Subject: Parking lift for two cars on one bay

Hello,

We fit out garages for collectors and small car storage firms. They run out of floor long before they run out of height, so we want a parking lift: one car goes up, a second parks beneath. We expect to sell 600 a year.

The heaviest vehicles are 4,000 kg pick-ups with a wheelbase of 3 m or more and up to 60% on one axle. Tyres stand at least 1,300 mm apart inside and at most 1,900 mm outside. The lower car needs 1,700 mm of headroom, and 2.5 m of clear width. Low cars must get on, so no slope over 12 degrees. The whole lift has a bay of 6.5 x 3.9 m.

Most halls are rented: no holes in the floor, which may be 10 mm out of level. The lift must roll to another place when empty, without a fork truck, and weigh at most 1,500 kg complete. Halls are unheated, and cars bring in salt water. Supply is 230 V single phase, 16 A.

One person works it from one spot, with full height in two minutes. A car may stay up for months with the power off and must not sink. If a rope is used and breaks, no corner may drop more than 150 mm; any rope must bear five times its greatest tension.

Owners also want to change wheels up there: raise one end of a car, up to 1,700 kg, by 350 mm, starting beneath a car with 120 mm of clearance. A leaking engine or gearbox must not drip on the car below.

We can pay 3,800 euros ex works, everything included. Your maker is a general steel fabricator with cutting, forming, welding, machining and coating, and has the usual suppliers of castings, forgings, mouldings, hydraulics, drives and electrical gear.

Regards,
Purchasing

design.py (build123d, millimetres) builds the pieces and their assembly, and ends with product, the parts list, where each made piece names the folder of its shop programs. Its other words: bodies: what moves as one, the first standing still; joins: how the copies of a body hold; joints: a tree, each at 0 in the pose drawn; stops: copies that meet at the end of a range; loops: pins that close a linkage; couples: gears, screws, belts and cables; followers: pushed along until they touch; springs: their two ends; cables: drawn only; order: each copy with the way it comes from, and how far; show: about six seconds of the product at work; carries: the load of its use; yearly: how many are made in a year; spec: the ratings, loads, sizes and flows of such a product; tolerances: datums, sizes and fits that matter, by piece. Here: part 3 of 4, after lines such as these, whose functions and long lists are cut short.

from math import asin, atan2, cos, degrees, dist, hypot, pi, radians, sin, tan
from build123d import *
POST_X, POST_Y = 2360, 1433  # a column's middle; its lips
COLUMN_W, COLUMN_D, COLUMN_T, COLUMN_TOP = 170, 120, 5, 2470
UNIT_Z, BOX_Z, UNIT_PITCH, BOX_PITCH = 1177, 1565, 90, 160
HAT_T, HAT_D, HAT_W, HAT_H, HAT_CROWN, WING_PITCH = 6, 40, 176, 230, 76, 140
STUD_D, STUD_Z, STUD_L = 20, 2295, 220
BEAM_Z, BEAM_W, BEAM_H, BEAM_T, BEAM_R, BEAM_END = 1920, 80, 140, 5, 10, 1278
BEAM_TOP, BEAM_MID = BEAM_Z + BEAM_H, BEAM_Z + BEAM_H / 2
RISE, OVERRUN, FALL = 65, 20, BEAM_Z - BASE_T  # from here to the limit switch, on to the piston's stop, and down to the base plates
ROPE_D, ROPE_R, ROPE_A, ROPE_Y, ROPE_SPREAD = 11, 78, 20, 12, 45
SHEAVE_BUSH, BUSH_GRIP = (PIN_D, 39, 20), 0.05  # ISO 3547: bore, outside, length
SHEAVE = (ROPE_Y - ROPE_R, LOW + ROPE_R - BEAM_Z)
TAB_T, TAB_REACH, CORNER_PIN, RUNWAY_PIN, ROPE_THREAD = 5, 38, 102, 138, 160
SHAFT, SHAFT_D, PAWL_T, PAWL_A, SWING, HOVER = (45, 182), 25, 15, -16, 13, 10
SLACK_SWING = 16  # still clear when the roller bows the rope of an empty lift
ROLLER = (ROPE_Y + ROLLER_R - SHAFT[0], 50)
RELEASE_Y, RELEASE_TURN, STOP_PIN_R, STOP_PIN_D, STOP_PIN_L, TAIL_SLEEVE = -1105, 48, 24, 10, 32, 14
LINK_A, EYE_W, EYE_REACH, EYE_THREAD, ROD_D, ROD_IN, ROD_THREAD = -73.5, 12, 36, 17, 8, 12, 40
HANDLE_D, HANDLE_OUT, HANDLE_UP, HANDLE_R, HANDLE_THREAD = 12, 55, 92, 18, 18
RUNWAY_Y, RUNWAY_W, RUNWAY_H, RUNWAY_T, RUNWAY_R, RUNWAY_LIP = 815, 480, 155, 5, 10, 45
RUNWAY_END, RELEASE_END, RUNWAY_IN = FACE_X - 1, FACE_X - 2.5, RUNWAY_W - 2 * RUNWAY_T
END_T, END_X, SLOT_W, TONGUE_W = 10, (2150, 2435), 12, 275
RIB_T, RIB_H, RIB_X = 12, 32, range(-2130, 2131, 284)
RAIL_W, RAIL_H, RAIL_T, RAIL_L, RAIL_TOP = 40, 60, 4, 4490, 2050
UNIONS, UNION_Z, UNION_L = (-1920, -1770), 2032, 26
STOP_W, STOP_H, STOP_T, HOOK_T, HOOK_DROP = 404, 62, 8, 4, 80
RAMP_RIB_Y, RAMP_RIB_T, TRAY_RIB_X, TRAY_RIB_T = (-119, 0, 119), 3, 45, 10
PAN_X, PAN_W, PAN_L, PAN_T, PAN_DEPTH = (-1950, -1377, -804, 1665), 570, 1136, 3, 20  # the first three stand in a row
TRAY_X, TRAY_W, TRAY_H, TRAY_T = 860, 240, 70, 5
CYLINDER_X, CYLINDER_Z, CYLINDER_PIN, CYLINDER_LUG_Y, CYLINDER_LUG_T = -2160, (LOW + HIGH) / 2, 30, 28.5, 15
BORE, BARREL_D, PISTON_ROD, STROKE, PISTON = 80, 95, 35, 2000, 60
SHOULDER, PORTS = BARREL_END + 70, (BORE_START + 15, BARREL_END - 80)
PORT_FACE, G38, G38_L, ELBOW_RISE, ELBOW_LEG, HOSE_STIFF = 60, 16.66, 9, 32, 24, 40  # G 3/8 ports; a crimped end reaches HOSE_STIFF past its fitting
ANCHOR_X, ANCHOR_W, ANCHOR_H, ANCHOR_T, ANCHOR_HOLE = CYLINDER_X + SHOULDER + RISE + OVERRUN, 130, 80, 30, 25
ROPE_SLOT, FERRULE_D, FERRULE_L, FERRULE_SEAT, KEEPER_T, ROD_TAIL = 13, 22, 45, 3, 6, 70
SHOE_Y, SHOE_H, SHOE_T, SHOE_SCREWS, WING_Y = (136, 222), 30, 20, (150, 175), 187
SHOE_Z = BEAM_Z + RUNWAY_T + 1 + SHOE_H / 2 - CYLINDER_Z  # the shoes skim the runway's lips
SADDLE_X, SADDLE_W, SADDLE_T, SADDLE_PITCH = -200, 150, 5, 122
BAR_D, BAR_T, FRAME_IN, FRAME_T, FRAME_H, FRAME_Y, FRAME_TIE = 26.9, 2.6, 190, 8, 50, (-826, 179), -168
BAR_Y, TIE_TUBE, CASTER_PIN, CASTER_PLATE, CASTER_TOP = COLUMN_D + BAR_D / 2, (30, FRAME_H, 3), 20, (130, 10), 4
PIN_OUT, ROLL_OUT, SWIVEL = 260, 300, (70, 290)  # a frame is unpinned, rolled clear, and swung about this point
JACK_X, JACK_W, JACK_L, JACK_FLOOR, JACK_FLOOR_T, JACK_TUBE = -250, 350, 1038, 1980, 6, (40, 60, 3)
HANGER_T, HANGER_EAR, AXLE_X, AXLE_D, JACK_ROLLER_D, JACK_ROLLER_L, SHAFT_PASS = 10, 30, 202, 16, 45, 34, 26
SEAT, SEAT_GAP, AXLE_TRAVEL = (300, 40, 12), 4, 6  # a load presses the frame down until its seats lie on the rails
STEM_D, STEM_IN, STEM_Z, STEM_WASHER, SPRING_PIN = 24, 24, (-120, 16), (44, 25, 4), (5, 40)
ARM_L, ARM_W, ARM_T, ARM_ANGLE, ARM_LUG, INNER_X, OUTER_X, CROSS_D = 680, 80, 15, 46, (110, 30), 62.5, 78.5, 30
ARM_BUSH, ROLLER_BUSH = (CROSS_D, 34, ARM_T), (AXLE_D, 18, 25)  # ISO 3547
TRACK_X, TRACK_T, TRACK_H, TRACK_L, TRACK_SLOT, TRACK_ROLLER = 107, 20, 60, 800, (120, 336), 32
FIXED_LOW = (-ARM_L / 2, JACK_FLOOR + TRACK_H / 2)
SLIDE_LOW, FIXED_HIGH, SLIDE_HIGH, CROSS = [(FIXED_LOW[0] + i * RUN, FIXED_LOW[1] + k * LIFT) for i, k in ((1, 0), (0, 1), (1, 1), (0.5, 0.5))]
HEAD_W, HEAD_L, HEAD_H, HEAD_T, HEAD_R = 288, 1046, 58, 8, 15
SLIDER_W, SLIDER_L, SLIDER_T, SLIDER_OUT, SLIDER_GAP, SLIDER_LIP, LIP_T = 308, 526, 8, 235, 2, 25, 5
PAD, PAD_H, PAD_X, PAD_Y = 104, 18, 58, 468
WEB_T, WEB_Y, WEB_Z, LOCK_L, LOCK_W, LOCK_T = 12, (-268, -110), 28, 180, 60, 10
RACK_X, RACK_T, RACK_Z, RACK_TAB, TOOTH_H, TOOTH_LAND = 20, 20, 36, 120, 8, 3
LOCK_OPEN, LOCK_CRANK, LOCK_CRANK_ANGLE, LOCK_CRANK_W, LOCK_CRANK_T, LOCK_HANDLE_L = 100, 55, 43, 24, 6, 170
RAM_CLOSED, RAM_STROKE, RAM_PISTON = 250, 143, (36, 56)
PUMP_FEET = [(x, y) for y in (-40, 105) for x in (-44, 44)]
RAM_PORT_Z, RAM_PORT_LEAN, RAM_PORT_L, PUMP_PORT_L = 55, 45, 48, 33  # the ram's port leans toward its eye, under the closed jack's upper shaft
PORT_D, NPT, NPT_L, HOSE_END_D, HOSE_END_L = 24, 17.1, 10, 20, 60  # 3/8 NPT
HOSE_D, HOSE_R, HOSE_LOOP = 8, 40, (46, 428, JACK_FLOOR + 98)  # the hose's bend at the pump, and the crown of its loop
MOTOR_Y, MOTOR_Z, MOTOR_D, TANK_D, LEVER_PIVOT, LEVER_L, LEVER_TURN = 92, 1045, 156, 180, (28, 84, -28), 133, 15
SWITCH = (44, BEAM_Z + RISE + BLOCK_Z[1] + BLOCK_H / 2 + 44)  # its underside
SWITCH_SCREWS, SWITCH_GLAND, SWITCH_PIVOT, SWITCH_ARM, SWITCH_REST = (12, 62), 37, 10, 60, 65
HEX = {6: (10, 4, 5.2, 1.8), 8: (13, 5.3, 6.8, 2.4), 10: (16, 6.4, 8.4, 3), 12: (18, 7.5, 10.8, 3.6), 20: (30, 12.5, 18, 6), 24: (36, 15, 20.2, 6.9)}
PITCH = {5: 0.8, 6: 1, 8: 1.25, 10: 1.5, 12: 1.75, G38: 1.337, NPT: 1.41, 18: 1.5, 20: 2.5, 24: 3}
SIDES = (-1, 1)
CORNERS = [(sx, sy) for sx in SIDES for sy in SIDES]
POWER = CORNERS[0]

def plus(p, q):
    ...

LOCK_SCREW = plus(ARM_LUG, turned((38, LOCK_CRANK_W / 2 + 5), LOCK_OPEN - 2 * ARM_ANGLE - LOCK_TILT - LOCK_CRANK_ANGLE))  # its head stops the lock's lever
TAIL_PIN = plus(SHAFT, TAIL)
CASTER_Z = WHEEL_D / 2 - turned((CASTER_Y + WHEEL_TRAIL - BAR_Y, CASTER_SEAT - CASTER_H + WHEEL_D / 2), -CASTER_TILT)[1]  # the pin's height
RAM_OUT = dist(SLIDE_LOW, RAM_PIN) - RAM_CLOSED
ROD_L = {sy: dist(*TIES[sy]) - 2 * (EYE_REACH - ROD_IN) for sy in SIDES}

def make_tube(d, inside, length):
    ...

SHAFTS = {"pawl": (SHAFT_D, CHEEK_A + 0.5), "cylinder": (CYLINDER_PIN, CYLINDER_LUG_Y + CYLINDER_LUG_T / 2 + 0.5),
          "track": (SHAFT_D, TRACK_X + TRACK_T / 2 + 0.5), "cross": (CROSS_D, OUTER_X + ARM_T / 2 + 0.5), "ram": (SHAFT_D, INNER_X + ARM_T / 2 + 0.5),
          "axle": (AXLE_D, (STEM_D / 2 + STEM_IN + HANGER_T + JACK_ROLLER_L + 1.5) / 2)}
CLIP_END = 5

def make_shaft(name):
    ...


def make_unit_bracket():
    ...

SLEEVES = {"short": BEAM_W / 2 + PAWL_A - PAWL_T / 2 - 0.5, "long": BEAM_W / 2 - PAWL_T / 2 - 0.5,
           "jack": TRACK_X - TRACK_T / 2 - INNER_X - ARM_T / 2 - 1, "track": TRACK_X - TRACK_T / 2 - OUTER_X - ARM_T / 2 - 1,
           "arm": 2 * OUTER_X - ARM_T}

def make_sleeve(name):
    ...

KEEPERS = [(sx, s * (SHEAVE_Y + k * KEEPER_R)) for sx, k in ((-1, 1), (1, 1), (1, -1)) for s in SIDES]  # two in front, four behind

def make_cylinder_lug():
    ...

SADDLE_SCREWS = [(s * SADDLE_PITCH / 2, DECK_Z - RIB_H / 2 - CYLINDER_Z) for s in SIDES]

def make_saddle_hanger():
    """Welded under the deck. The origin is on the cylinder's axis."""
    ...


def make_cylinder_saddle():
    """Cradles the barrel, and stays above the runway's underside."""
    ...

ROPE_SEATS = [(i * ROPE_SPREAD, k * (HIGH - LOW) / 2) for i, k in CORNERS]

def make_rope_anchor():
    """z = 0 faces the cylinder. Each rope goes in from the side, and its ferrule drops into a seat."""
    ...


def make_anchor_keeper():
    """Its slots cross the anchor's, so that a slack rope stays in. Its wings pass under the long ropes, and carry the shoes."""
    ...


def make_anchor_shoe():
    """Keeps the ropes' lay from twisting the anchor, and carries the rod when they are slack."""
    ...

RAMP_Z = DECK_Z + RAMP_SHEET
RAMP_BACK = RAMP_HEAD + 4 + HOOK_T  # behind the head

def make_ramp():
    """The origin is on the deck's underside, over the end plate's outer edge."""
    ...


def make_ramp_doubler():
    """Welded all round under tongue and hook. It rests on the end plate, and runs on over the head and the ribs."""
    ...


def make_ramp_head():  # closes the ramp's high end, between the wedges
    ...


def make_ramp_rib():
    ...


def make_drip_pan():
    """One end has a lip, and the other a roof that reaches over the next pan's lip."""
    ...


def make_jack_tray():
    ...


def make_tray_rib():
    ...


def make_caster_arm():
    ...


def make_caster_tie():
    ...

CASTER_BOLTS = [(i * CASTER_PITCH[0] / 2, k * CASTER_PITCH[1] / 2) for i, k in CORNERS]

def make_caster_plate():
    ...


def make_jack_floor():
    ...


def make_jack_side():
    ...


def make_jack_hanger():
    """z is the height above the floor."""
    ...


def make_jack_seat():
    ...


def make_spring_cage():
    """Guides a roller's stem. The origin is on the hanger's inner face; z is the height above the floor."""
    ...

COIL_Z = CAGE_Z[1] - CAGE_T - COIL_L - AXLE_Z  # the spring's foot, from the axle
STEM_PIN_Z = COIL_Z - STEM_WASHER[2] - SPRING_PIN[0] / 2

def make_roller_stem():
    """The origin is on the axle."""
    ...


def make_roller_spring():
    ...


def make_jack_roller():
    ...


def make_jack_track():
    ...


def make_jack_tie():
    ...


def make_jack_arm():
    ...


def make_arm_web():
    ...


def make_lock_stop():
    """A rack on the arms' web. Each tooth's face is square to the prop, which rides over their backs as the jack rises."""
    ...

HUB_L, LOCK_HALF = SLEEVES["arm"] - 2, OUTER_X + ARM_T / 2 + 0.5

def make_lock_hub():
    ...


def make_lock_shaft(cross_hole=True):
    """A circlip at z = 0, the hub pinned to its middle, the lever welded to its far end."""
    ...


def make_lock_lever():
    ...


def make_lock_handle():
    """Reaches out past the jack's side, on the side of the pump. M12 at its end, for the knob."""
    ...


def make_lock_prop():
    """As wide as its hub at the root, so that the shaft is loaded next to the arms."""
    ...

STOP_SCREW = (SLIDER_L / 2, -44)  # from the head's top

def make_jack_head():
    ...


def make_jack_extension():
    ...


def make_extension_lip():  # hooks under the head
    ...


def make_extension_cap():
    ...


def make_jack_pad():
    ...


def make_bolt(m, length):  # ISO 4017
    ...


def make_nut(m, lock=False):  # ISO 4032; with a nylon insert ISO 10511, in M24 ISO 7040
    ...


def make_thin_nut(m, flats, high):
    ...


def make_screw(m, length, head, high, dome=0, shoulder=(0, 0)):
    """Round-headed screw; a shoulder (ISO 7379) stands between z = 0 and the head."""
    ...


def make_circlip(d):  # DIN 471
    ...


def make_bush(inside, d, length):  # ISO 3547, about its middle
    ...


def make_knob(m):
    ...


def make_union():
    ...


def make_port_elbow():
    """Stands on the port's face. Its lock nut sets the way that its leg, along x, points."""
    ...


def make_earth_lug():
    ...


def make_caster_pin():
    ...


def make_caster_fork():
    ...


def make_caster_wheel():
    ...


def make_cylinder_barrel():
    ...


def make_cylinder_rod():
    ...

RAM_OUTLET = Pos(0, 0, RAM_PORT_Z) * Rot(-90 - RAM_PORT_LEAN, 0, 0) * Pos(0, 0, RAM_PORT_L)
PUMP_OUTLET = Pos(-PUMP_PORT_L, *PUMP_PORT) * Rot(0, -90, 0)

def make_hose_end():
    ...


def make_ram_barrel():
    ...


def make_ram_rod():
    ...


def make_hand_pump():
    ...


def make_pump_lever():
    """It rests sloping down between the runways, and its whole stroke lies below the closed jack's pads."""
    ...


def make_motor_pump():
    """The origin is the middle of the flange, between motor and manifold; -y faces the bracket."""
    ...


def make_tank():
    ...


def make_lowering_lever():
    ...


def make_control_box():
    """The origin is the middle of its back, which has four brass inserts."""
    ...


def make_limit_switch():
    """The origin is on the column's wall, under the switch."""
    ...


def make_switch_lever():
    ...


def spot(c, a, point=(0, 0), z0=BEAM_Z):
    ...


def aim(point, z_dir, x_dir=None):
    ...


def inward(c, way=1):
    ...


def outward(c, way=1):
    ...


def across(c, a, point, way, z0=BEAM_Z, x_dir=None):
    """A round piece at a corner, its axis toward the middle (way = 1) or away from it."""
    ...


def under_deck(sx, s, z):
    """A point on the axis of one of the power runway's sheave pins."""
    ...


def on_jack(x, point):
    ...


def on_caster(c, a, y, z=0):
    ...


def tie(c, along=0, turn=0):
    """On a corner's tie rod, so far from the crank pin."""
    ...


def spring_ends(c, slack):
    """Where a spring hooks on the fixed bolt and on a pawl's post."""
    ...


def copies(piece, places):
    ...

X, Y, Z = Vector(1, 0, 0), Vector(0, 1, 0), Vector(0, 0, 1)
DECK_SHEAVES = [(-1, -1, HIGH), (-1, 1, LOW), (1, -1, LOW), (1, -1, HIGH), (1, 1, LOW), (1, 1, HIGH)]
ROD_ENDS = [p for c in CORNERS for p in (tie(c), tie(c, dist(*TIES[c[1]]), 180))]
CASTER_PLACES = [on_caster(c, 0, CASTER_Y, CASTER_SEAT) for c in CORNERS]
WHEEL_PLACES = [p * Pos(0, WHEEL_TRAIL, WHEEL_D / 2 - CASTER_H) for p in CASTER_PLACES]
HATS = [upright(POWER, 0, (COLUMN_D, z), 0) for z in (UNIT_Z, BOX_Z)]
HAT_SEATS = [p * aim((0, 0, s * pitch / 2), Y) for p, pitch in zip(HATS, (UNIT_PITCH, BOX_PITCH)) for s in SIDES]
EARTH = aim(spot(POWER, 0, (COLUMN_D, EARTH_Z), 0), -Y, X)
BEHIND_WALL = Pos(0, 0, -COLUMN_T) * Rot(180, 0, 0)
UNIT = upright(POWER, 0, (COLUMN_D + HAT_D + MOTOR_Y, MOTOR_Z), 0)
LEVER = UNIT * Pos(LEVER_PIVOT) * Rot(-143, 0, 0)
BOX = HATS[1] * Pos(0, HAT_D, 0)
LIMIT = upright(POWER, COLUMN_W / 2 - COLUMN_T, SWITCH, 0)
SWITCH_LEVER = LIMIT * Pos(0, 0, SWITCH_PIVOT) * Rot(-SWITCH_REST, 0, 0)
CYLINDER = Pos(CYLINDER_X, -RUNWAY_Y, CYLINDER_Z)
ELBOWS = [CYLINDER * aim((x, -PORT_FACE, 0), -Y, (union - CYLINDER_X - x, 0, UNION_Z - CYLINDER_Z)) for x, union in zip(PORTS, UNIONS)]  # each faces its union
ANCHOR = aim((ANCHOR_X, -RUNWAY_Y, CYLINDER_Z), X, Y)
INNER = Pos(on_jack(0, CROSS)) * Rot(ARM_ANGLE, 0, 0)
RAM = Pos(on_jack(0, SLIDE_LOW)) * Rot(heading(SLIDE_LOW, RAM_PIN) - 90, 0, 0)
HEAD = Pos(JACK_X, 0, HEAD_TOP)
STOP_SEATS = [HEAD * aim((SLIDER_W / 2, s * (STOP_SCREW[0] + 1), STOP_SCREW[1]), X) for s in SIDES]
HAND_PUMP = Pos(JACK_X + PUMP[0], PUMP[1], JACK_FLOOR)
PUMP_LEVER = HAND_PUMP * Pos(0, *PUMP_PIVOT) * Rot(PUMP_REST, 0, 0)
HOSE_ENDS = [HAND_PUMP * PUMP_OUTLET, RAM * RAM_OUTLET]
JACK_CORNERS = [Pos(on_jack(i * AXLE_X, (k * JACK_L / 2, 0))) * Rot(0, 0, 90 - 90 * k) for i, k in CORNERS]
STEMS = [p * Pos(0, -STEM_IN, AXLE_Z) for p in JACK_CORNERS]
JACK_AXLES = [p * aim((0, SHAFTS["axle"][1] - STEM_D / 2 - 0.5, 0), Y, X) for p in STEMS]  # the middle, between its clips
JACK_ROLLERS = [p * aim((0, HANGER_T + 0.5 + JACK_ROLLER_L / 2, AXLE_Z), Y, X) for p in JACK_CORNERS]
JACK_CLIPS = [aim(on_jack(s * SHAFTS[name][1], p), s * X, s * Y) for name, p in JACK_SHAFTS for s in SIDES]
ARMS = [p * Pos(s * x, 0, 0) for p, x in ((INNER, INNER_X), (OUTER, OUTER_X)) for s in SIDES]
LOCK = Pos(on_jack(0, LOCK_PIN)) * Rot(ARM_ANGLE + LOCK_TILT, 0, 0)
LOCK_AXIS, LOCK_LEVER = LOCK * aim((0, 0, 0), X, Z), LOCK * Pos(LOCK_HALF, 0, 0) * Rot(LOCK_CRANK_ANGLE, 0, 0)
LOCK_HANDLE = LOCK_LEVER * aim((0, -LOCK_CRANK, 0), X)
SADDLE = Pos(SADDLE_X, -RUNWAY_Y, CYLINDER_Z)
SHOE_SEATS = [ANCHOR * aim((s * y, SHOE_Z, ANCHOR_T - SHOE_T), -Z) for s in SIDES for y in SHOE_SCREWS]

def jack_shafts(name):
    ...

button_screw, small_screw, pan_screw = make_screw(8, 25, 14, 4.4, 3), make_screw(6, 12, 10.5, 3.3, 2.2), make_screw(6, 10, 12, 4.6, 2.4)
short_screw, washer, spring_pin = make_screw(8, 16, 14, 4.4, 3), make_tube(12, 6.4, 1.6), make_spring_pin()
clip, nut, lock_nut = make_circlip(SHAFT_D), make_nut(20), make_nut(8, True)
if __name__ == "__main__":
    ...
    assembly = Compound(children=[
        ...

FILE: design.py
        *copies(make_ramp(), [Pos(END_X[1], sy * RUNWAY_Y, RAMP_Z) for sy in SIDES]),  # Ramp
        *copies(make_ramp_doubler(), [Pos(END_X[1], sy * RUNWAY_Y, RAMP_Z) for sy in SIDES]),  # Ramp doubler

        *copies(make_ramp_head(), [Pos(END_X[1] + RAMP_BACK - HOOK_T, sy * RUNWAY_Y, RAMP_Z) for sy in SIDES]),  # Ramp head
        *copies(make_ramp_rib(), [Pos(END_X[1], sy * RUNWAY_Y + y, RAMP_Z) for sy in SIDES for y in RAMP_RIB_Y]),  # Ramp rib

        *copies(make_drip_pan(), [Pos(x, 0, RAIL_TOP) for x in PAN_X]),  # Drip pan
        Pos(TRAY_X, 0, RAIL_TOP) * make_jack_tray(),  # Jack tray-1
        *copies(make_tray_rib(), [Pos(TRAY_X + s * TRAY_RIB_X - TRAY_RIB_T / 2, 0, RAIL_TOP - (TRAY_H - TRAY_T) / 2) * Rot(0, 90, 0) for s in SIDES]),  # Tray rib

        *copies(make_cylinder_lug(), [CYLINDER * Pos(0, s * CYLINDER_LUG_Y, 0) for s in SIDES]),  # Cylinder lug
        CYLINDER * make_cylinder_barrel(),  # Cylinder barrel-1
        CYLINDER * Pos(RISE + OVERRUN, 0, 0) * make_cylinder_rod(),  # Cylinder rod-1
        CYLINDER * aim((0, -SHAFTS["cylinder"][1] - CLIP_END, 0), Y) * make_shaft("cylinder"),  # Cylinder pin-1
        *copies(make_circlip(CYLINDER_PIN), [CYLINDER * aim((0, s * SHAFTS["cylinder"][1], 0), s * Y, s * X) for s in SIDES]),  # Cylinder circlip
        SADDLE * make_saddle_hanger(),  # Saddle hanger-1
        SADDLE * make_cylinder_saddle(),  # Cylinder saddle-1
        *copies(short_screw, [SADDLE * aim((-SADDLE_T, *p), -X) for p in SADDLE_SCREWS]),  # Saddle screw with thread lock
        ANCHOR * make_rope_anchor(),  # Rope anchor-1
        ANCHOR * Pos(0, 0, ANCHOR_T) * make_anchor_keeper(),  # Anchor keeper-1
        *copies(make_anchor_shoe(), [ANCHOR * Pos(0, SHOE_Z, ANCHOR_T - SHOE_T) * Rot(0, 0, 90 - 90 * s) for s in SIDES]),  # Anchor shoe
        *copies(washer, SHOE_SEATS),  # Shoe washer
        *copies(make_bolt(6, 30), [p * Pos(0, 0, 1.6) for p in SHOE_SEATS]),  # Shoe screw with thread lock
        ANCHOR * Pos(0, 0, ANCHOR_T + KEEPER_T) * make_nut(24, True),  # Anchor nut-1
        *copies(make_tube(FERRULE_D, ROPE_D, FERRULE_L), [ANCHOR * Pos(*p, FERRULE_SEAT - FERRULE_L) for p in ROPE_SEATS]),  # Rope ferrule
        *copies(make_union(), [aim((x, -RUNWAY_Y - RUNWAY_W / 2, UNION_Z), -Y) for x in UNIONS]),  # Hose union
        *copies(make_thin_nut(18, 24, 6), [aim((x, -RUNWAY_Y - RUNWAY_IN / 2, UNION_Z), Y) for x in UNIONS]),  # Union nut
        *copies(make_port_elbow(), ELBOWS),  # Port elbow

        *copies(make_unit_bracket(), HATS),  # Unit bracket
        *copies(button_screw, [p * BEHIND_WALL for p in HAT_SEATS]),  # Bracket screw
        *copies(lock_nut, [p * Pos(0, 0, HAT_T) for p in HAT_SEATS]),  # Bracket nut
        EARTH * BEHIND_WALL * make_screw(6, 16, 10.5, 3.3, 2.2),  # Earth screw-1
        EARTH * make_earth_lug(),  # Earth lug-1
        EARTH * Pos(0, 0, 1) * make_nut(6, True),  # Earth nut-1
        *copies(make_bolt(8, 20), [p * aim((i * WING_PITCH / 2, HAT_D - HAT_T, k * WING_PITCH / 2), -Y) for p in HATS for i, k in CORNERS]),  # Unit bolt with nylon patch
        UNIT * make_motor_pump(),  # Motor pump-1
        UNIT * make_tank(),  # Oil tank-1
        LEVER * make_lowering_lever(),  # Lowering lever-1
        LEVER * Pos(0, 0, LEVER_L - HANDLE_THREAD) * make_knob(8),  # Lever knob-1
        BOX * make_control_box(),  # Control box-1
        LIMIT * make_limit_switch(),  # Limit switch-1
        SWITCH_LEVER * make_switch_lever(),  # Switch lever-1
        *copies(small_screw, [across(POWER, COLUMN_W / 2, plus(SWITCH, (0, z)), 1, 0) for z in SWITCH_SCREWS]),  # Switch screw with thread lock

        *copies(make_caster_arm(), [on_caster(c, s * (FRAME_IN + FRAME_T) / 2, 0) for c in CORNERS for s in SIDES]),  # Caster arm
        *copies(make_caster_tie(), [on_caster(c, 0, y) * Rot(0, 0, 90) for c in CORNERS for y in (FRAME_Y[0] + TIE_TUBE[0] / 2, FRAME_TIE)]),  # Caster tie
        *copies(make_caster_plate(), CASTER_PLACES),  # Caster plate
        *copies(make_caster_fork(), CASTER_PLACES),  # Caster fork
        *copies(make_caster_wheel(), WHEEL_PLACES),  # Caster wheel
        *copies(make_bolt(8, 25), [p * Pos(*q, CASTER_PLATE[1]) for p in CASTER_PLACES for q in CASTER_BOLTS]),  # Caster bolt
        *copies(lock_nut, [p * Pos(*q, -CASTER_TOP) * Rot(180, 0, 0) for p in CASTER_PLACES for q in CASTER_BOLTS]),  # Caster nut
        *copies(make_caster_pin(), [across(c, -FRAME_IN / 2 - FRAME_T, (BAR_Y, CASTER_Z), -1, 0) for c in CORNERS]),  # Caster pin

        Pos(JACK_X, 0, JACK_FLOOR) * make_jack_floor(),  # Jack floor-1
        *copies(make_jack_side(), [Pos(on_jack(s * (JACK_W - JACK_TUBE[0]) / 2, (0, FIXED_LOW[1]))) for s in SIDES]),  # Jack side
        *copies(make_jack_hanger(), [Pos(JACK_X, s * (JACK_L + HANGER_T) / 2, 0) for s in SIDES]),  # Jack hanger
        *copies(make_jack_seat(), [Pos(JACK_X, s * (JACK_L / 2 + HANGER_T + SEAT[1] / 2), RAIL_TOP + SEAT_GAP) for s in SIDES]),  # Jack seat
        *copies(make_spring_cage(), JACK_CORNERS),  # Spring cage
        *copies(make_roller_stem(), STEMS),  # Roller stem
        *copies(make_roller_spring(), [p * Pos(0, 0, COIL_Z) for p in STEMS]),  # Roller spring
        *copies(make_tube(*STEM_WASHER), [p * Pos(0, 0, COIL_Z - STEM_WASHER[2]) for p in STEMS]),  # Stem washer
        *copies(spring_pin, [p * aim((SPRING_PIN[1] / 2, 0, STEM_PIN_Z), X, Y) for p in STEMS]),  # Stem pin
        *copies(make_shaft("axle"), [p * Pos(0, 0, -SHAFTS["axle"][1] - CLIP_END) for p in JACK_AXLES]),  # Jack axle
        *copies(make_jack_roller(), [p * Pos(0, 0, -JACK_ROLLER_L / 2) for p in JACK_ROLLERS]),  # Jack roller
        *copies(make_bush(*ROLLER_BUSH), JACK_ROLLERS),  # Roller bush
        *copies(make_circlip(AXLE_D), [p * aim((0, 0, s * SHAFTS["axle"][1]), s * Z, Y) for p in JACK_AXLES for s in SIDES]),  # Axle circlip
        *copies(make_jack_track(), [Pos(on_jack(s * TRACK_X, (0, p[1]))) for p in (FIXED_LOW, FIXED_HIGH) for s in SIDES]),  # Jack track
        Pos(on_jack(0, (FIXED_LOW[0] - 40, FIXED_LOW[1]))) * Rot(90, 0, 0) * make_jack_tie(),  # Jack tie-1
        *copies(make_jack_arm(), ARMS),  # Jack arm
        *copies(make_bush(*ARM_BUSH), [p * Rot(0, 90, 0) for p in ARMS]),  # Arm bush
        INNER * Pos(0, sum(WEB_Y) / 2, WEB_Z - WEB_T) * make_arm_web(),  # Arm web-1
        *copies(make_lock_stop(), [INNER * Pos(s * RACK_X, 0, 0) for s in SIDES]),  # Lock stop
        aim(on_jack(-SLEEVES["arm"] / 2, FIXED_HIGH), X) * make_sleeve("arm"),  # Arm tube-1
        LOCK_AXIS * make_lock_hub(),  # Lock hub-1
        LOCK * make_lock_prop(),  # Lock prop-1
        LOCK_AXIS * Pos(0, 0, -LOCK_HALF - CLIP_END) * make_lock_shaft(),  # Lock shaft-1
        LOCK * Pos(0, 0, SPRING_PIN[1] / 2) * spring_pin,  # Hub pin-1
        LOCK * aim((-LOCK_HALF, 0, 0), -X) * clip,  # Lock circlip-1
        LOCK_LEVER * make_lock_lever(),  # Lock lever-1
        LOCK_HANDLE * make_lock_handle(),  # Lock handle-1
        LOCK_HANDLE * Pos(0, 0, LOCK_HANDLE_L - HANDLE_THREAD) * make_knob(HANDLE_D),  # Lock knob-1
        ARMS[2] * aim((-ARM_T / 2, *LOCK_SCREW), -X) * make_screw(6, 12, 10, 6),  # Lock screw with thread lock-1
        *jack_shafts("track"),  # Track shaft
        *jack_shafts("cross"),  # Cross shaft
        *jack_shafts("ram"),  # Ram shaft
        *copies(clip, JACK_CLIPS[:-2]),  # Jack circlip
        *copies(make_circlip(CROSS_D), JACK_CLIPS[-2:]),  # Cross circlip
        *copies(make_sleeve("jack"), [aim(on_jack(s * (INNER_X + ARM_T / 2 + 0.5), p), s * X) for p in (FIXED_LOW, SLIDE_HIGH) for s in SIDES]),  # Jack sleeve
        *copies(make_sleeve("track"), [aim(on_jack(s * (OUTER_X + ARM_T / 2 + 0.5), p), s * X) for p in (SLIDE_LOW, FIXED_HIGH) for s in SIDES]),  # Track sleeve

        *copies(make_tube(TRACK_ROLLER, SHAFT_D, TRACK_T), [aim(on_jack(s * (TRACK_X + TRACK_T / 2), p), -s * X) for p in (SLIDE_LOW, SLIDE_HIGH) for s in SIDES]),  # Track roller
        RAM * make_ram_barrel(),  # Ram barrel-1
        RAM * Pos(0, 0, RAM_OUT) * make_ram_rod(),  # Ram rod-1
        HEAD * make_jack_head(),  # Jack head-1
        *copies(make_jack_extension(), [HEAD * Pos(0, s * (STOP_SCREW[0] + 1), 0) for s in SIDES]),  # Jack extension
        *copies(make_extension_lip(), [HEAD * Pos(k * (SLIDER_W - SLIDER_LIP) / 2, i * (STOP_SCREW[0] + 1), -HEAD_H - SLIDER_GAP - LIP_T) for i, k in CORNERS]),  # Extension lip
        *copies(make_extension_cap(), [HEAD * Pos(0, s * (SLIDER_L + 1 + LIP_T / 2), 0) for s in SIDES]),  # Extension cap
        *copies(short_screw, STOP_SEATS),  # Stop screw with thread lock
        *copies(make_jack_pad(), [HEAD * Pos(k * PAD_X, i * PAD_Y, SLIDER_T) for i, k in CORNERS]),  # Jack pad
        HAND_PUMP * make_hand_pump(),  # Hand pump-1
        PUMP_LEVER * make_pump_lever(),  # Pump lever-1
        *copies(button_screw, [HAND_PUMP * Pos(*p, 5) for p in PUMP_FEET]),  # Pump screw
        *copies(lock_nut, [HAND_PUMP * Pos(*p, -JACK_FLOOR_T) * Rot(180, 0, 0) for p in PUMP_FEET]),  # Pump nut
        *copies(make_hose_end(), HOSE_ENDS),  # Hose end
    ])


# The product
LOCKED = {name: name + " with thread lock" for name in (
    "Block screw", "Tab screw", "Stop screw", "Cover screw", "Switch screw", "Ladder bolt", "Rope keeper", "Roller screw", "Spring post", "Crank pin", "Tail bolt",
    "Corner keeper", "Saddle screw", "Shoe screw", "Lock screw")}
LOCKED["Unit bolt"] = "Unit bolt with nylon patch"  # a liquid lock would crack the control box


def n(name, *numbers):
    return [f"{LOCKED.get(name, name)}-{i}" for i in numbers or [1]]


def of(name, k, each=1):
    """The copies of a piece that belong to the k-th corner, end or side."""
    return n(name, *range(k * each + 1, (k + 1) * each + 1))


def one(name, k):
    return n(name, k + 1)[0]

def made(material, finish, *names, **more):
    return {name: {"folder": name.lower().replace(" ", "_"), "material": material, "finish": finish, **more} for name in names}


def bought(what, *names, **more):
    return {LOCKED.get(name, name): {"bought": what, "finish": "zinc flake steel", **more} for name in names}


def thread(male, d, start, end):
    return {"male": male, "d": d, "pitch": PITCH[d], "from": list(start), "to": list(end)}


def port_thread(male, face=Pos()):
    return [thread(male, NPT, face.position, (face * Pos(0, 0, -NPT_L)).position)]


def shoulder_screw(d, length, m, reach, *names):
    return bought(f"shoulder screw {d} x {length}, M{m}, ISO 7379, 12.9", *names, material="alloy steel 12.9", threads=[thread(True, m, (0, 0, 0), (0, 0, -reach))])


def bush(size, name):
    return bought("wrapped composite bush {} x {} x {}, PTFE-lined, runs dry".format(*size), name, material="mild steel strip with sintered bronze and PTFE lining", finish="copper")


def knob(m, *names):
    return bought(f"ball knob 40 mm, M{m}, red", *names, material="phenolic plastic", finish="#d8202a plastic", threads=[thread(False, m, (0, 0, 0), (0, 0, 21))])


S235, S355, C45, CRMO = "mild steel S235", "structural steel S355", "steel C45", "alloy steel 42CrMo4"
GREY, WHITE, LIGHT, DARK, ZINC = "#6f727b paint", "#ececee paint", "#c4c4c6 paint", "#3c3c42 paint", "zinc steel"
POWER_UNIT = "hydraulic power unit 230 V 2.2 kW, 5.9 l/min, 180 bar, with check, relief and lowering valves and a 10 l tank"
MAIN_CYLINDER = f"hydraulic cylinder {BORE}/{PISTON_ROD} x {STROKE}, eye and M24 rod end, 180 bar, with hose-burst valve"
WIRE_ROPE = f"{ROPE_D} mm steel wire rope of 110 kN, eight compacted strands with steel core, grade 2160"
JACK_RAM = f"hydraulic cylinder 45/32 x {RAM_STROKE}, wide bushed eyes for 25 mm pins, 3/8 NPT port at {RAM_PORT_LEAN} degrees in its base, 700 bar, with hose-burst valve"
JACK_PUMP = "compact hand pump for oil, 0.4 l, 700 bar, with check, relief and release valves"
CASTOR = "swivel castor, top plate 100 x 85, 125 x 45 polyurethane, 450 kg"
LIMIT_SWITCH = "roller-lever limit switch 24 V 5 A, normally closed, opens at 15 of its 60 degrees"
WINGS = [(i * WING_PITCH / 2, k * WING_PITCH / 2) for i, k in CORNERS]
PIECES = {
    **made(S235, GREY, "Power column", "Column", "Caster bar", "Top collar", "Unit bracket", "Ladder guide", "Runway lug", "Release lug", "Release guide",
           "Guide doubler", "Cylinder saddle", "Saddle hanger", "Rail stop", "Jack side", "Jack tie", "Spring cage", "Arm tube", "Extension cap"),
    **made(S355, GREY, "Outer cheek", "Inner cheek", "Ladder", "Deck rib", "Sheave support", "Cylinder lug", "Jack hanger", "Jack track", "Jack arm", "Jack head", "Jack seat"),
    **made(S235, WHITE, "Base plate", "Sheave cover", "Ramp head", "Ramp rib", "Jack floor", "Caster plate"),
    **made(S355, WHITE, "Top plate", "Power runway", "Offside runway", "End plate", "Jack tray", "Tray rib", "Arm web", "Lock stop", "Lock hub", "Lock prop",
           "Jack extension", "Extension lip", "Ramp"),
    **made(S355, LIGHT, "Beam", "Beam web", "Stop pin"), **made(S235, LIGHT, "Bolt sleeve", "Rod fork", "Caster arm", "Caster tie"),
    **made(S355, DARK, "Jack rail", "Wheel stop"),
    **made(S235, ZINC, "Ladder spacer", "Short spacer", "Middle spacer", "Long spacer", "Pin tab", "Short sleeve", "Long sleeve", "Jack sleeve", "Track sleeve", "Tail sleeve",
           "Anchor keeper", "Crank", "Crank shaft", "Release handle", "Lock lever", "Lock handle"),
    **made(S235, WHITE, "Release tube", "Short tie rod", "Long tie rod"),
    **made(S355, ZINC, "Primary pawl", "Slack pawl", "Rope anchor", "Roller stem"),
    **made(C45, ZINC, "Sheave", "Rope roller", "Jack roller"),
    **made(CRMO, "chrome", "Corner pin", "Runway pin"), **made(CRMO, ZINC, "Pawl shaft", "Cylinder pin", "Track shaft", "Cross shaft", "Ram shaft", "Lock shaft", "Jack axle"),
    **made("PA6", "white plastic", "Slide block"), **made("HDPE", "#f2f2f2 plastic", "Drip pan"), **made("rubber NBR", "#8c8c8c rubber", "Jack pad"),
    **made("acetal (POM)", "white plastic", "Anchor shoe"), **made("spring steel", ZINC, "Pawl spring", "Roller spring"), **made(S355, WHITE, "Ramp doubler"),
    **bought("ISO7380 M8x25", "Cap screw", "Bracket screw", "Pump screw"), **bought("ISO7380 M8x16", "Tab screw", "Stop screw", "Saddle screw"),
    **bought("ISO7380 M6x12", "Block screw", "Switch screw"), **bought("ISO7380 M6x16", "Earth screw", finish=ZINC), **bought("ISO7040 M6", "Earth nut", finish=ZINC),
    **bought("ISO7045 M6x10", "Cover screw"), **bought("ISO4762 M8x35", "Cross bolt"), **bought("ISO4762 M8x65", "Tail bolt"),
    **bought("ISO4017 M8x20", "Unit bolt"), **bought("ISO4017 M8x25", "Caster bolt"), **bought("ISO4017 M8x80", "Rope keeper"), **bought("ISO4017 M6x110", "Spring bolt"),
    **bought("ISO4017 M10x45", "Ladder bolt"), **bought("ISO4017 M12x110", "Runway bolt"), **bought("ISO4017 M8x45", "Corner keeper"),
    **bought("ISO4017 M6x30", "Shoe screw"), **bought("ISO4762 M6x12", "Lock screw"), **bought("ISO7089 M24", "Stem washer"),
    **bought("ISO7040 M6", "Spring nut"), **bought("ISO7040 M8", "Cross nut", "Caster nut", "Cap nut", "Bracket nut", "Pump nut"),
    **bought("ISO7040 M12", "Runway nut"),
    **bought("full-height nylon-insert nut ISO 7040 M24, class 10", "Anchor nut", material="steel", threads=[thread(False, 24, (0, 0, 0), (0, 0, HEX[24][2]))]),
    **bought("ISO4032 M20", "Ladder nut", "Rope nut"), **bought("ISO7089 M20", "Rope washer"), **bought("ISO7089 M12", "Runway washer"), **bought("ISO7089 M6", "Block washer", "Shoe washer"),
    **shoulder_screw(6, 10, 5, 9.5, "Spring post"), **shoulder_screw(8, EYE_W, 6, 11, "Crank pin"), **shoulder_screw(10, 25, 8, 13, "Roller screw"), **bought("ISO4032 M8", "Rod nut"),
    **bought("slotted spring pin ISO 8752 5 x 40, heavy duty, 17.54 kN", "Stem pin", "Hub pin", material="spring steel", finish="oiled spring steel"),
    **bought("crimped ring terminal 4 mm2, M6", "Earth lug", material="copper, tinned", finish="tin"),
    **bought("rod end, 8 mm eye, M8 female, ISO 12240-4 K", "Rod end", material="steel", finish=ZINC, threads=[thread(False, 8, (0, EYE_REACH, 0), (0, EYE_REACH - EYE_THREAD, 0))]),
    **bought("shaft circlip DIN 471 25 x 1.2, groove 23.9 x 1.3", "Pawl circlip", "Lock circlip", "Jack circlip", material="spring steel", flexible=True),
    **bought("shaft circlip DIN 471 16 x 1, groove 15.2 x 1.1", "Axle circlip", material="spring steel", flexible=True),
    **bought("shaft circlip DIN 471 30 x 1.5, groove 28.6 x 1.6", "Cylinder circlip", "Cross circlip", material="spring steel", flexible=True),
    **bush(SHEAVE_BUSH, "Sheave bush"), **bush(ARM_BUSH, "Arm bush"), **bush(ROLLER_BUSH, "Roller bush"),
    **bought(f"hardened steel bush {SHAFT_D} x {TRACK_ROLLER} x {TRACK_T}, greased", "Track roller", material="hardened steel", finish="steel"),
    **bought(f"stud DIN 976 M{STUD_D} x {STUD_L}, weldable steel", "Ladder stud", material="steel", finish=GREY, threads=[thread(True, STUD_D, (0, 0, STUD_L / 2), (0, 0, STUD_L))]),
    **knob(HANDLE_D, "Release knob", "Lock knob"), **knob(8, "Lever knob"),
    **bought(f"M20 stud terminal, swaged to bear 106 kN on {WIRE_ROPE}", "Rope stud", material="steel", finish="#2c3450 paint", threads=[thread(True, 20, (0, 0, 0), (0, 0, ROPE_THREAD))]),
    **bought(f"steel ferrule, swaged to bear 106 kN on {WIRE_ROPE}", "Rope ferrule", material="steel", finish=ZINC),
    **bought("hydraulic bulkhead union M18 x 1.5, 315 bar", "Hose union", material="steel", finish=ZINC, threads=[thread(True, 18, (0, 0, 0), (0, 0, -UNION_L))]),
    **bought("bulkhead nut M18 x 1.5", "Union nut", material="steel", finish=ZINC, threads=[thread(False, 18, (0, 0, 0), (0, 0, 6))]),
    **bought("adjustable hydraulic elbow G 3/8 to M18 x 1.5, with lock nut and seal, 250 bar", "Port elbow", material="steel", finish=ZINC, threads=[thread(True, G38, (0, 0, 0), (0, 0, -G38_L))]),
    **bought("detent pin 20 x 206", "Caster pin", material="steel", finish=ZINC),
    **bought(CASTOR, "Caster fork", material="steel", finish=ZINC), **bought(CASTOR, "Caster wheel", material="polyurethane", finish="#3a3a3a plastic", grams=900),
    **bought(MAIN_CYLINDER, "Cylinder barrel", material="steel", finish=LIGHT, threads=[thread(False, G38, (x, -PORT_FACE, 0), (x, G38_L + 3 - PORT_FACE, 0)) for x in PORTS]),
    **bought(MAIN_CYLINDER, "Cylinder rod", material="steel, hard chromed", finish="chrome", threads=[thread(True, 24, (SHOULDER + 20, 0, 0), (SHOULDER + ROD_TAIL, 0, 0))]),
    **bought(JACK_RAM, "Ram barrel", material="steel", finish=LIGHT, threads=port_thread(False, RAM_OUTLET)), **bought(JACK_RAM, "Ram rod", material="steel, hard chromed", finish="chrome"),
    **bought(JACK_PUMP, "Hand pump", material="steel", finish=DARK, grams=3900, threads=port_thread(False, PUMP_OUTLET)), **bought(JACK_PUMP, "Pump lever", material="steel", finish=DARK, grams=1100),
    **bought(f"swivel hose end 3/8 NPT, crimped on {HOSE_D} mm hose for 700 bar, least bend radius 35", "Hose end", material="steel", finish=ZINC, threads=port_thread(True)),
    **bought(POWER_UNIT, "Motor pump", material="aluminium", finish=LIGHT, grams=20000,
             threads=[thread(False, 8, (x, -MOTOR_Y, UNIT_Z - MOTOR_Z + z), (x, 16 - MOTOR_Y, UNIT_Z - MOTOR_Z + z)) for x, z in WINGS]),
    **bought(POWER_UNIT, "Oil tank", material="HDPE", finish="#4e4a52 plastic", grams=9500),  # with its oil
    **bought(POWER_UNIT, "Lowering lever", material="steel", finish=ZINC, threads=[thread(True, 8, (0, 0, LEVER_L - HANDLE_THREAD), (0, 0, LEVER_L))]),
    **bought("control box 230 V 16 A with fuses, contactor, 24 V transformer, terminals and earth stud", "Control box", material="ABS V0", finish="#b8b8ba plastic", grams=2500,
             threads=[thread(False, 8, (x, 0, z), (x, 16, z)) for x, z in WINGS]),
    **bought(LIMIT_SWITCH, "Limit switch", material="zinc", finish=DARK, grams=120, threads=[thread(False, 6, (0, 0, z), (9, 0, z)) for z in SWITCH_SCREWS]),
    **bought(LIMIT_SWITCH, "Switch lever", material="steel", finish="steel"),
}
for name, side in (("Short tie rod", -1), ("Long tie rod", 1)):
    PIECES[name]["threads"] = [thread(True, ROD_D, (0, 0, z), (0, 0, z + ROD_THREAD)) for z in (0, ROD_L[side] - ROD_THREAD)]
PIECES["Release handle"]["threads"] = [thread(True, 12, (-HANDLE_OUT, 0, HANDLE_UP - HANDLE_THREAD), (-HANDLE_OUT, 0, HANDLE_UP))]
PIECES["Lock handle"]["threads"] = [thread(True, 12, (0, 0, LOCK_HANDLE_L - HANDLE_THREAD), (0, 0, LOCK_HANDLE_L))]

COLUMNS = n("Power column") + n("Column", 1, 2, 3)
RUNWAYS = n("Power runway") + n("Offside runway")
TIE_RODS = [one("Long tie rod" if sy > 0 else "Short tie rod", k // 2) for k, (_, sy) in enumerate(CORNERS)]
RUNWAY_LUGS = [n("Release lug", 1, 2) + of("Runway lug", 0, 2), n("Runway lug", 3, 4, 5, 6)]
SHEAVE_PIN_COPIES = of("Corner pin", 0, 4) + of("Runway pin", 0, 4)
BODIES, JOINS, JOINTS, STOPS, LOOPS, COUPLES, SPRINGS = {"frame": []}, [], [], [], [], [], []


def joint(name, kind, on, members, at, axis, **more):
    """A body, and the joint of the same name that it moves on."""
    BODIES[name] = members
    JOINTS.append({"name": name, "type": kind, "on": on, "moves": name, "at": list(at), "axis": list(axis), **more})


def stop(name, at, *between):
    STOPS.append({"joint": name, "at": at, "between": list(between)})


def put(what, way=None, travel=0, **more):
    what = [what] if isinstance(what, str) else what
    if "path" in more:
        return {"put": what, "path": [list(move) for move in more["path"]]}
    return {"put": what, "from": list(way), "travel": travel} if way else {"put": what}


def group(name, *steps):
    return {"group": name, "steps": list(steps)}


def weld(base, *others):  # MIG, in a jig
    JOINS.extend([base, other, "weld"] for other in others)


def sheave(i, at, axis):
    joint(f"sheave {i + 1}", "hinge", "platform", [one("Sheave", i), one("Sheave bush", i)], at, axis)
    JOINS.append([one("Sheave bush", i), one("Sheave", i), "press"])
    return group(f"bushed sheave {i + 1}", put(one("Sheave", i)), put(one("Sheave bush", i), axis, 30))


def tabbed_pin(i, way):
    weld(one("Pin tab", i), SHEAVE_PIN_COPIES[i])
    return [group(f"tabbed pin {i + 1}", put(SHEAVE_PIN_COPIES[i]), put(one("Pin tab", i), way, 10)), put(f"@tabbed pin {i + 1}", way, 145), put(one("Tab screw", i), way, 20)]


def both_sides(name, k, c, travel, each=1):
    """A corner's copies that come from its outer and from its inner side."""
    return [put(of(name, 2 * k + i, each), inward(c, s), travel) for i, s in enumerate(SIDES)]


# As the rod goes in it pulls the ropes, and the platform rises 1:1
PLATFORM = [c for name, count in (
    ("Beam", 2), ("Beam web", 2), ("Bolt sleeve", 16), ("Outer cheek", 4), ("Inner cheek", 4), ("Ladder guide", 4), ("Slide block", 16), ("Block washer", 32), ("Block screw", 32), ("Sheave cover", 4), ("Cover screw", 16),
    ("Corner pin", 4), ("Runway pin", 4), ("Pin tab", 8), ("Tab screw", 8), ("Short spacer", 10), ("Middle spacer", 2), ("Long spacer", 8), ("Rope keeper", len(KEEPERS)),
    ("Corner keeper", 4), ("Guide doubler", 4), ("Rod fork", 2), ("Rail stop", 4),
    ("Pawl shaft", 4), ("Pawl circlip", 8), ("Short sleeve", 4), ("Long sleeve", 4), ("Spring bolt", 4), ("Spring nut", 4), ("Pawl spring", 8), ("Stop pin", 2),
    ("Power runway", 1), ("Offside runway", 1), ("End plate", 4), ("Runway lug", 6), ("Release lug", 2), ("Release guide", 2), ("Deck rib", 2 * len(RIB_X)), ("Jack rail", 2),
    ("Sheave support", 2), ("Runway bolt", 16), ("Runway washer", 16), ("Runway nut", 16), ("Wheel stop", 2),
    ("Cylinder lug", 2), ("Cylinder barrel", 1), ("Cylinder pin", 1), ("Cylinder circlip", 2), ("Cylinder saddle", 1), ("Saddle screw", 2), ("Saddle hanger", 1),
    ("Hose union", 2), ("Union nut", 2), ("Port elbow", 2)) for c in of(name, 0, count)]
joint("platform", "slide", "frame", PLATFORM, (0, 0, BEAM_Z), Z)  # it runs in all four columns, and hangs in all four ropes
# The oil is held by the power unit's check valve; only going down needs the handle, as the pawls ratchet on the way up
joint("stroke", "slide", "platform", n("Cylinder rod") + n("Rope anchor") + n("Anchor keeper") + n("Anchor nut") + of("Rope ferrule", 0, 4)
      + n("Anchor shoe", 1, 2) + of("Shoe washer", 0, 4) + of("Shoe screw", 0, 4), ANCHOR.position, X,
      range=[-RISE - OVERRUN, FALL], after={"release": RELEASE_TURN}, holds_by=["Cylinder rod-1", "Cylinder barrel-1"])
COUPLES.append({"follows": "platform", "drive": "stroke", "ratio": -1, "cable": True})
stop("release", RELEASE_TURN, "Crank-1", "Stop pin-1")
stop("release", 0, "Crank-1", "Stop pin-1")
stop("stroke", -RISE - OVERRUN, "Cylinder rod-1", "Cylinder barrel-1")
stop("stroke", FALL, "Outer cheek-1", "Base plate-1")
joint("release", "hinge", "platform", [c for name in ("Crank", "Crank shaft", "Cross bolt", "Cross nut") for c in n(name, 1, 2)] + of("Crank pin", 0, 4)
      + n("Release tube") + n("Release handle") + n("Release knob"), (-POST_X, RELEASE_Y, BEAM_MID), X, range=[0, RELEASE_TURN])
joint("limit lever", "hinge", "frame", n("Switch lever"), (SWITCH_LEVER * Pos(28, 0, 0)).position, -X, range=[0, 60])
joint("lowering lever", "hinge", "frame", n("Lowering lever") + n("Lever knob"), LEVER.position, X, range=[0, LEVER_TURN], holds_by="hand")  # the valve's spring returns it

def beam_end(k):
    """Joints and fitting steps of one corner of the platform."""
    c = CORNERS[k]
    swing, inboard = (c[1], 0, 0), Vector(outward(c, -1))
    pawl, slack, tie_rod, roller = [f"{name} {k + 1}" for name in ("pawl", "slack pawl", "tie rod", "rope roller")]
    joint(pawl, "hinge", "platform", [one("Primary pawl", k), one("Spring post", 2 * k), one("Tail sleeve", k), one("Tail bolt", k)], spot(c, PAWL_A, SHAFT), swing)
    joint(slack, "hinge", "platform", [one("Slack pawl", k), one("Spring post", 2 * k + 1), one("Roller screw", k)], spot(c, 0, SHAFT), swing, range=[0, SLACK_SWING], holds_by="load")
    joint(roller, "hinge", slack, of("Rope roller", k), spot(c, ROPE_A, plus(SHAFT, ROLLER)), swing)
    joint(tie_rod, "hinge", "release", [TIE_RODS[k]] + of("Rod end", k, 2) + of("Rod nut", k, 2), tie(c).position, X)
    LOOPS.append({"between": [tie_rod, pawl], "at": list(spot(c, LINK_A, TAIL_PIN)), "axis": [1, 0, 0]})  # the eye turns on its clamped ball
    stop(slack, SLACK_SWING, one("Slack pawl", k), one("Ladder guide", k))
    for i, body in enumerate((pawl, slack)):
        fixed, moving = spring_ends(c, i)
        SPRINGS.append({"copy": one("Pawl spring", 2 * k + i), "from": ["platform", list(fixed)], "to": [body, list(moving)]})
    weld(one("Ladder", k), one("Ladder stud", k))

    def hooked(i):
        return [put(one(name, i), inward(c, -1), 25) for name in ("Pawl spring", "Spring post")]

    return [
        group(f"ladder {k + 1}", put(one("Ladder", k)), put(one("Ladder stud", k), Z, 60)), put(f"@ladder {k + 1}", Z, 2200),
        group(f"{pawl} with spring", put(one("Primary pawl", k)), *hooked(2 * k)), put(f"@{pawl} with spring", path=[inboard * 20, Z * 300]),
        group(f"{slack} with roller", put(one("Slack pawl", k)), *hooked(2 * k + 1), put(one("Rope roller", k), inward(c), 10),
              put(one("Roller screw", k), inward(c), 45)), put(f"@{slack} with roller", Z, 200),
        put([one("Short sleeve", k), one("Long sleeve", k)], path=[inboard * 70, Z * 120]), put(one("Pawl shaft", k), inward(c, -1), 115), *both_sides("Pawl circlip", k, c, 10),
        sheave(k, spot(c, ROPE_A, SHEAVE), (-c[1], 0, 0)), put(f"@bushed sheave {k + 1}", path=[inboard * 4, Z * 60, inboard * 10, Z * 200]),
        put(one("Short spacer", k), Z, 180), put(one("Long spacer", k), path=[inboard * 50, Z * 180]), *tabbed_pin(k, inward(c)),
        put(one("Spring bolt", k), inward(c, -1), 120), put(one("Spring nut", k), inward(c), 20), put(one("Corner keeper", k), inward(c), 50),
        *both_sides("Slide block", k, c, 10, 2), *both_sides("Block washer", k, c, 35, 4), *both_sides("Block screw", k, c, 45, 4),
        put(one("Sheave cover", k), Z, 60), *both_sides("Cover screw", k, c, 15, 2)]


def gantry(e):
    """Two columns, and the beam that is lowered into them with its ladders."""
    ends, steps, frame = (2 * e, 2 * e + 1), [], [put(one("Beam", e)), put(of("Bolt sleeve", e, 8), -X * SIDES[e], 80), put(one("Beam web", e), -X * SIDES[e], 20)]
    frame.append(put([one("Stop pin", e), one("Rod fork", e)], X * SIDES[e], 20))
    weld(one("Beam", e), *of("Bolt sleeve", e, 8), one("Beam web", e), one("Stop pin", e), one("Rod fork", e))
    for k in ends:
        c = CORNERS[k]
        weld(COLUMNS[k], one("Base plate", k), one("Caster bar", k))
        steps += [group(f"post {k + 1}", put(one("Base plate", k)), put(COLUMNS[k], Z, 20), put(one("Caster bar", k), outward(c), 20)), put(f"@post {k + 1}", Z, 20)]
        for cheek, wall, way in (("Outer cheek", "Beam", -1), ("Inner cheek", "Beam web", 1)):
            weld(one(cheek, k), one(wall, e), one("Ladder guide", k))
            frame.append(put(one(cheek, k), inward(c, way), 20))
        weld(one("Ladder guide", k), one("Guide doubler", k))
        frame += [put(one(name, k), outward(c), 50) for name in ("Ladder guide", "Guide doubler")]
    if e == 0:  # the heads of these screws lie behind the ladder
        steps += [put(n("Unit bracket", 1, 2), -Y, 20), put(of("Bracket screw", 0, 4) + n("Earth screw"), Y, 150), put("Earth lug-1", -Y, 20), put(of("Bracket nut", 0, 4) + n("Earth nut"), -Y, 50)]
    beam = group(f"beam {e + 1}", group(f"beam weldment {e + 1}", *frame), put(f"@beam weldment {e + 1}"), *beam_end(ends[0]), *beam_end(ends[1]))
    return group(f"gantry {e + 1}", *steps, beam, put(f"@beam {e + 1}", Z, 2500))


def runway(i):
    deck, ends, ribs = RUNWAYS[i], of("End plate", i, 2), of("Deck rib", i, len(RIB_X))
    weld(deck, *ends, *ribs, *RUNWAY_LUGS[i], one("Jack rail", i))
    steps = [put(deck), put(ribs, X, 2 * RUNWAY_END), put(ends[0], -X, 180), put(ends[1], X, 180), put(RUNWAY_LUGS[i], -Z, 150), put(one("Jack rail", i), Y * (1 - 2 * i), 20),
             put(of("Rail stop", i, 2), Y * (1 - 2 * i), 50)]
    weld(one("Jack rail", i), *of("Rail stop", i, 2))
    if i == 0:
        weld(deck, *n("Sheave support", 1, 2), *n("Release guide", 1, 2), "Saddle hanger-1")
        for lug in n("Cylinder lug", 1, 2):
            weld(lug, ends[0], "Sheave support-1")
        steps += [put(n("Cylinder lug", 1, 2) + n("Saddle hanger"), -Z, 150), put("Sheave support-1", -X, 130), put("Sheave support-2", X, 130), put(n("Release guide", 1, 2), -Y, 20)]
    return group(f"runway weldment {i + 1}", *steps)

def drive():
    """The power runway with its cylinder, sheaves and release tube."""
    steps = [runway(0), put("@runway weldment 1"),
             group("cylinder", put(["Cylinder barrel-1", "Cylinder rod-1"]), put("Rope anchor-1", X, 70), put(of("Rope ferrule", 0, 4), -X, 10),
                   put("Anchor keeper-1", X, 40), put("Anchor nut-1", X, 40), put(n("Port elbow", 1, 2), -Y, 15)),
             put("@cylinder", path=[X * 80, Z * -160]), put("Cylinder pin-1", path=[Y * 85, Z * -100]),
             *[put(one("Cylinder circlip", i), path=[Y * s * 10, Z * -100]) for i, s in enumerate(SIDES)], put("Cylinder saddle-1", -Z, 160),
             put(n("Saddle screw", 1, 2), path=[X * -25, Z * -150]), *[put(one("Anchor shoe", i), path=[X * -10, Y * -s * 40, Z * -60]) for i, s in enumerate(SIDES)],
             *[put(of(name, 0, 4), path=[X * -40, Z * -60]) for name in ("Shoe washer", "Shoe screw")]]
    for i, (sx, s, z) in enumerate(DECK_SHEAVES, 4):
        steps += [put(one("Short spacer", i), X * sx, 120), sheave(i, under_deck(sx, s, z), Z * -s), put(f"@bushed sheave {i + 1}", X * sx, 180)]
    steps.append(put(n("Middle spacer", 1, 2), -X, 120))
    for i, (sx, _) in enumerate(CORNERS, 4):
        steps += [put(one("Long spacer", i), X * sx, 120), *tabbed_pin(i, -Z)]
    return group("drive runway", *steps, put(of("Rope keeper", 0, len(KEEPERS)), -Z, 100), put(n("Hose union", 1, 2), -Y, 30), put(n("Union nut", 1, 2), path=[Y * 60, Z * -140]),
                 put("Release tube-1", X, 2 * RUNWAY_END + 10))


def release(e):
    out = X * SIDES[e]
    weld(one("Crank shaft", e), one("Crank", e), *n("Release handle")[e:])
    handle = [put("Release handle-1", out, 20), put("Release knob-1", Z, 25)] if e == 0 else []
    steps = [group(f"crank {e + 1}", put(one("Crank shaft", e)), put(one("Crank", e), out, 20), *handle), put(f"@crank {e + 1}", out, 190),
             put(one("Cross bolt", e), Z, 45), put(one("Cross nut", e), -Z, 20)]
    for k in (2 * e, 2 * e + 1):
        ends = [put(one(name, i), -ROD_ENDS[i].y_axis.direction, 30) for i in (2 * k, 2 * k + 1) for name in ("Rod nut", "Rod end")]
        steps += [group(f"ended rod {k + 1}", put(TIE_RODS[k]), *ends), put(one("Tail sleeve", k), out, 50), put(f"@ended rod {k + 1}", path=[Z * 23] * (k % 2) + [out * 20, Z * CORNERS[k][1] * 200]),
                  put([one("Crank pin", k), one("Tail bolt", k)], out, 70)]
    return steps


def column_top(k):
    c = CORNERS[k]
    weld(one("Top plate", k), one("Top collar", k))
    sideways, inboard = Vector(inward(c)), Vector(outward(c, -1))
    return [put(one("Ladder nut", 2 * k), Z, 70), group(f"cap {k + 1}", put(one("Top plate", k)), put(one("Top collar", k), -Z, 20)), put(f"@cap {k + 1}", Z, 90),
            *both_sides("Cap screw", k, c, 30), *[put(one("Cap nut", 2 * k + i), path=[sideways * -s * 42, inboard * 130]) for i, s in enumerate(SIDES)],
            put(one("Ladder nut", 2 * k + 1), Z, 40), group(f"rope end {k + 1}", put(one("Rope stud", k)), put(one("Rope nut", 3 * k), Z, 90)),
            put(f"@rope end {k + 1}", path=[Z * -70, inboard * 60]), put(one("Rope washer", k), Z, 60), *[put(copy, Z, 60) for copy in of("Rope nut", k, 3)[1:]],
            put(one("Ladder spacer", k), path=[sideways * 55, inboard * 50, sideways * -55, inboard * 90]), put(one("Ladder bolt", k), outward(c), 50)]


def caster(k):
    """The frames lever the lift on to its wheels, and are unpinned and taken away before it goes down to the floor."""
    c, arms, ties = CORNERS[k], of("Caster arm", k, 2), of("Caster tie", k, 2)
    bolts, nuts = of("Caster bolt", k, 4), of("Caster nut", k, 4)
    for arm in arms:
        weld(arm, *ties, one("Caster plate", k))
    hub, up = spot(c, 0, (BAR_Y, CASTER_Z), 0), CASTER_PLACES[k].z_axis.direction
    joint(f"caster pin {k + 1}", "slide", "frame", of("Caster pin", k), hub, inward(c, -1), range=[0, PIN_OUT], loose=True)  # its ball detent keeps it in
    joint(f"caster {k + 1}", "turn-slide", "frame", arms + ties + of("Caster plate", k) + of("Caster fork", k) + bolts + nuts, spot(c, SWIVEL[0], (SWIVEL[1], CASTER_Z), 0), outward(c, -1),
          about=[0, 0, -c[0] * c[1]], range={"slide": [0, ROLL_OUT], "turn": [0, 90]}, loose=True, after={f"caster pin {k + 1}": PIN_OUT, f"caster {k + 1}.slide": ROLL_OUT})
    joint(f"caster wheel {k + 1}", "hinge", f"caster {k + 1}", of("Caster wheel", k), WHEEL_PLACES[k].position, X)
    return [group(f"caster frame {k + 1}", put(arms[0]), put(ties + of("Caster plate", k), up, 60), put(arms[1], inward(c), 20),
                  put([one("Caster fork", k), one("Caster wheel", k)], -up, 20), put(bolts, up, 30), put(nuts, -up, 15)),
            put(f"@caster frame {k + 1}", outward(c, -1), 250), put(one("Caster pin", k), inward(c, -1), 230)]


def controls():
    steps = [put(["Motor pump-1", "Oil tank-1", "Lowering lever-1"], -Y, 30), put("Lever knob-1", LEVER.z_axis.direction, 20), put("Control box-1", -Y, 30)]
    steps += [put(n("Unit bolt", *[4 * j + 2 * i + k for j in (0, 1) for k in (1, 2)]), path=[Y * 22, X * -s * 60]) for i, s in enumerate(SIDES)]
    return steps + [put(["Limit switch-1", "Switch lever-1"], path=[X * -22, Z * 260]), put(n("Switch screw", 1, 2), X, 15)]
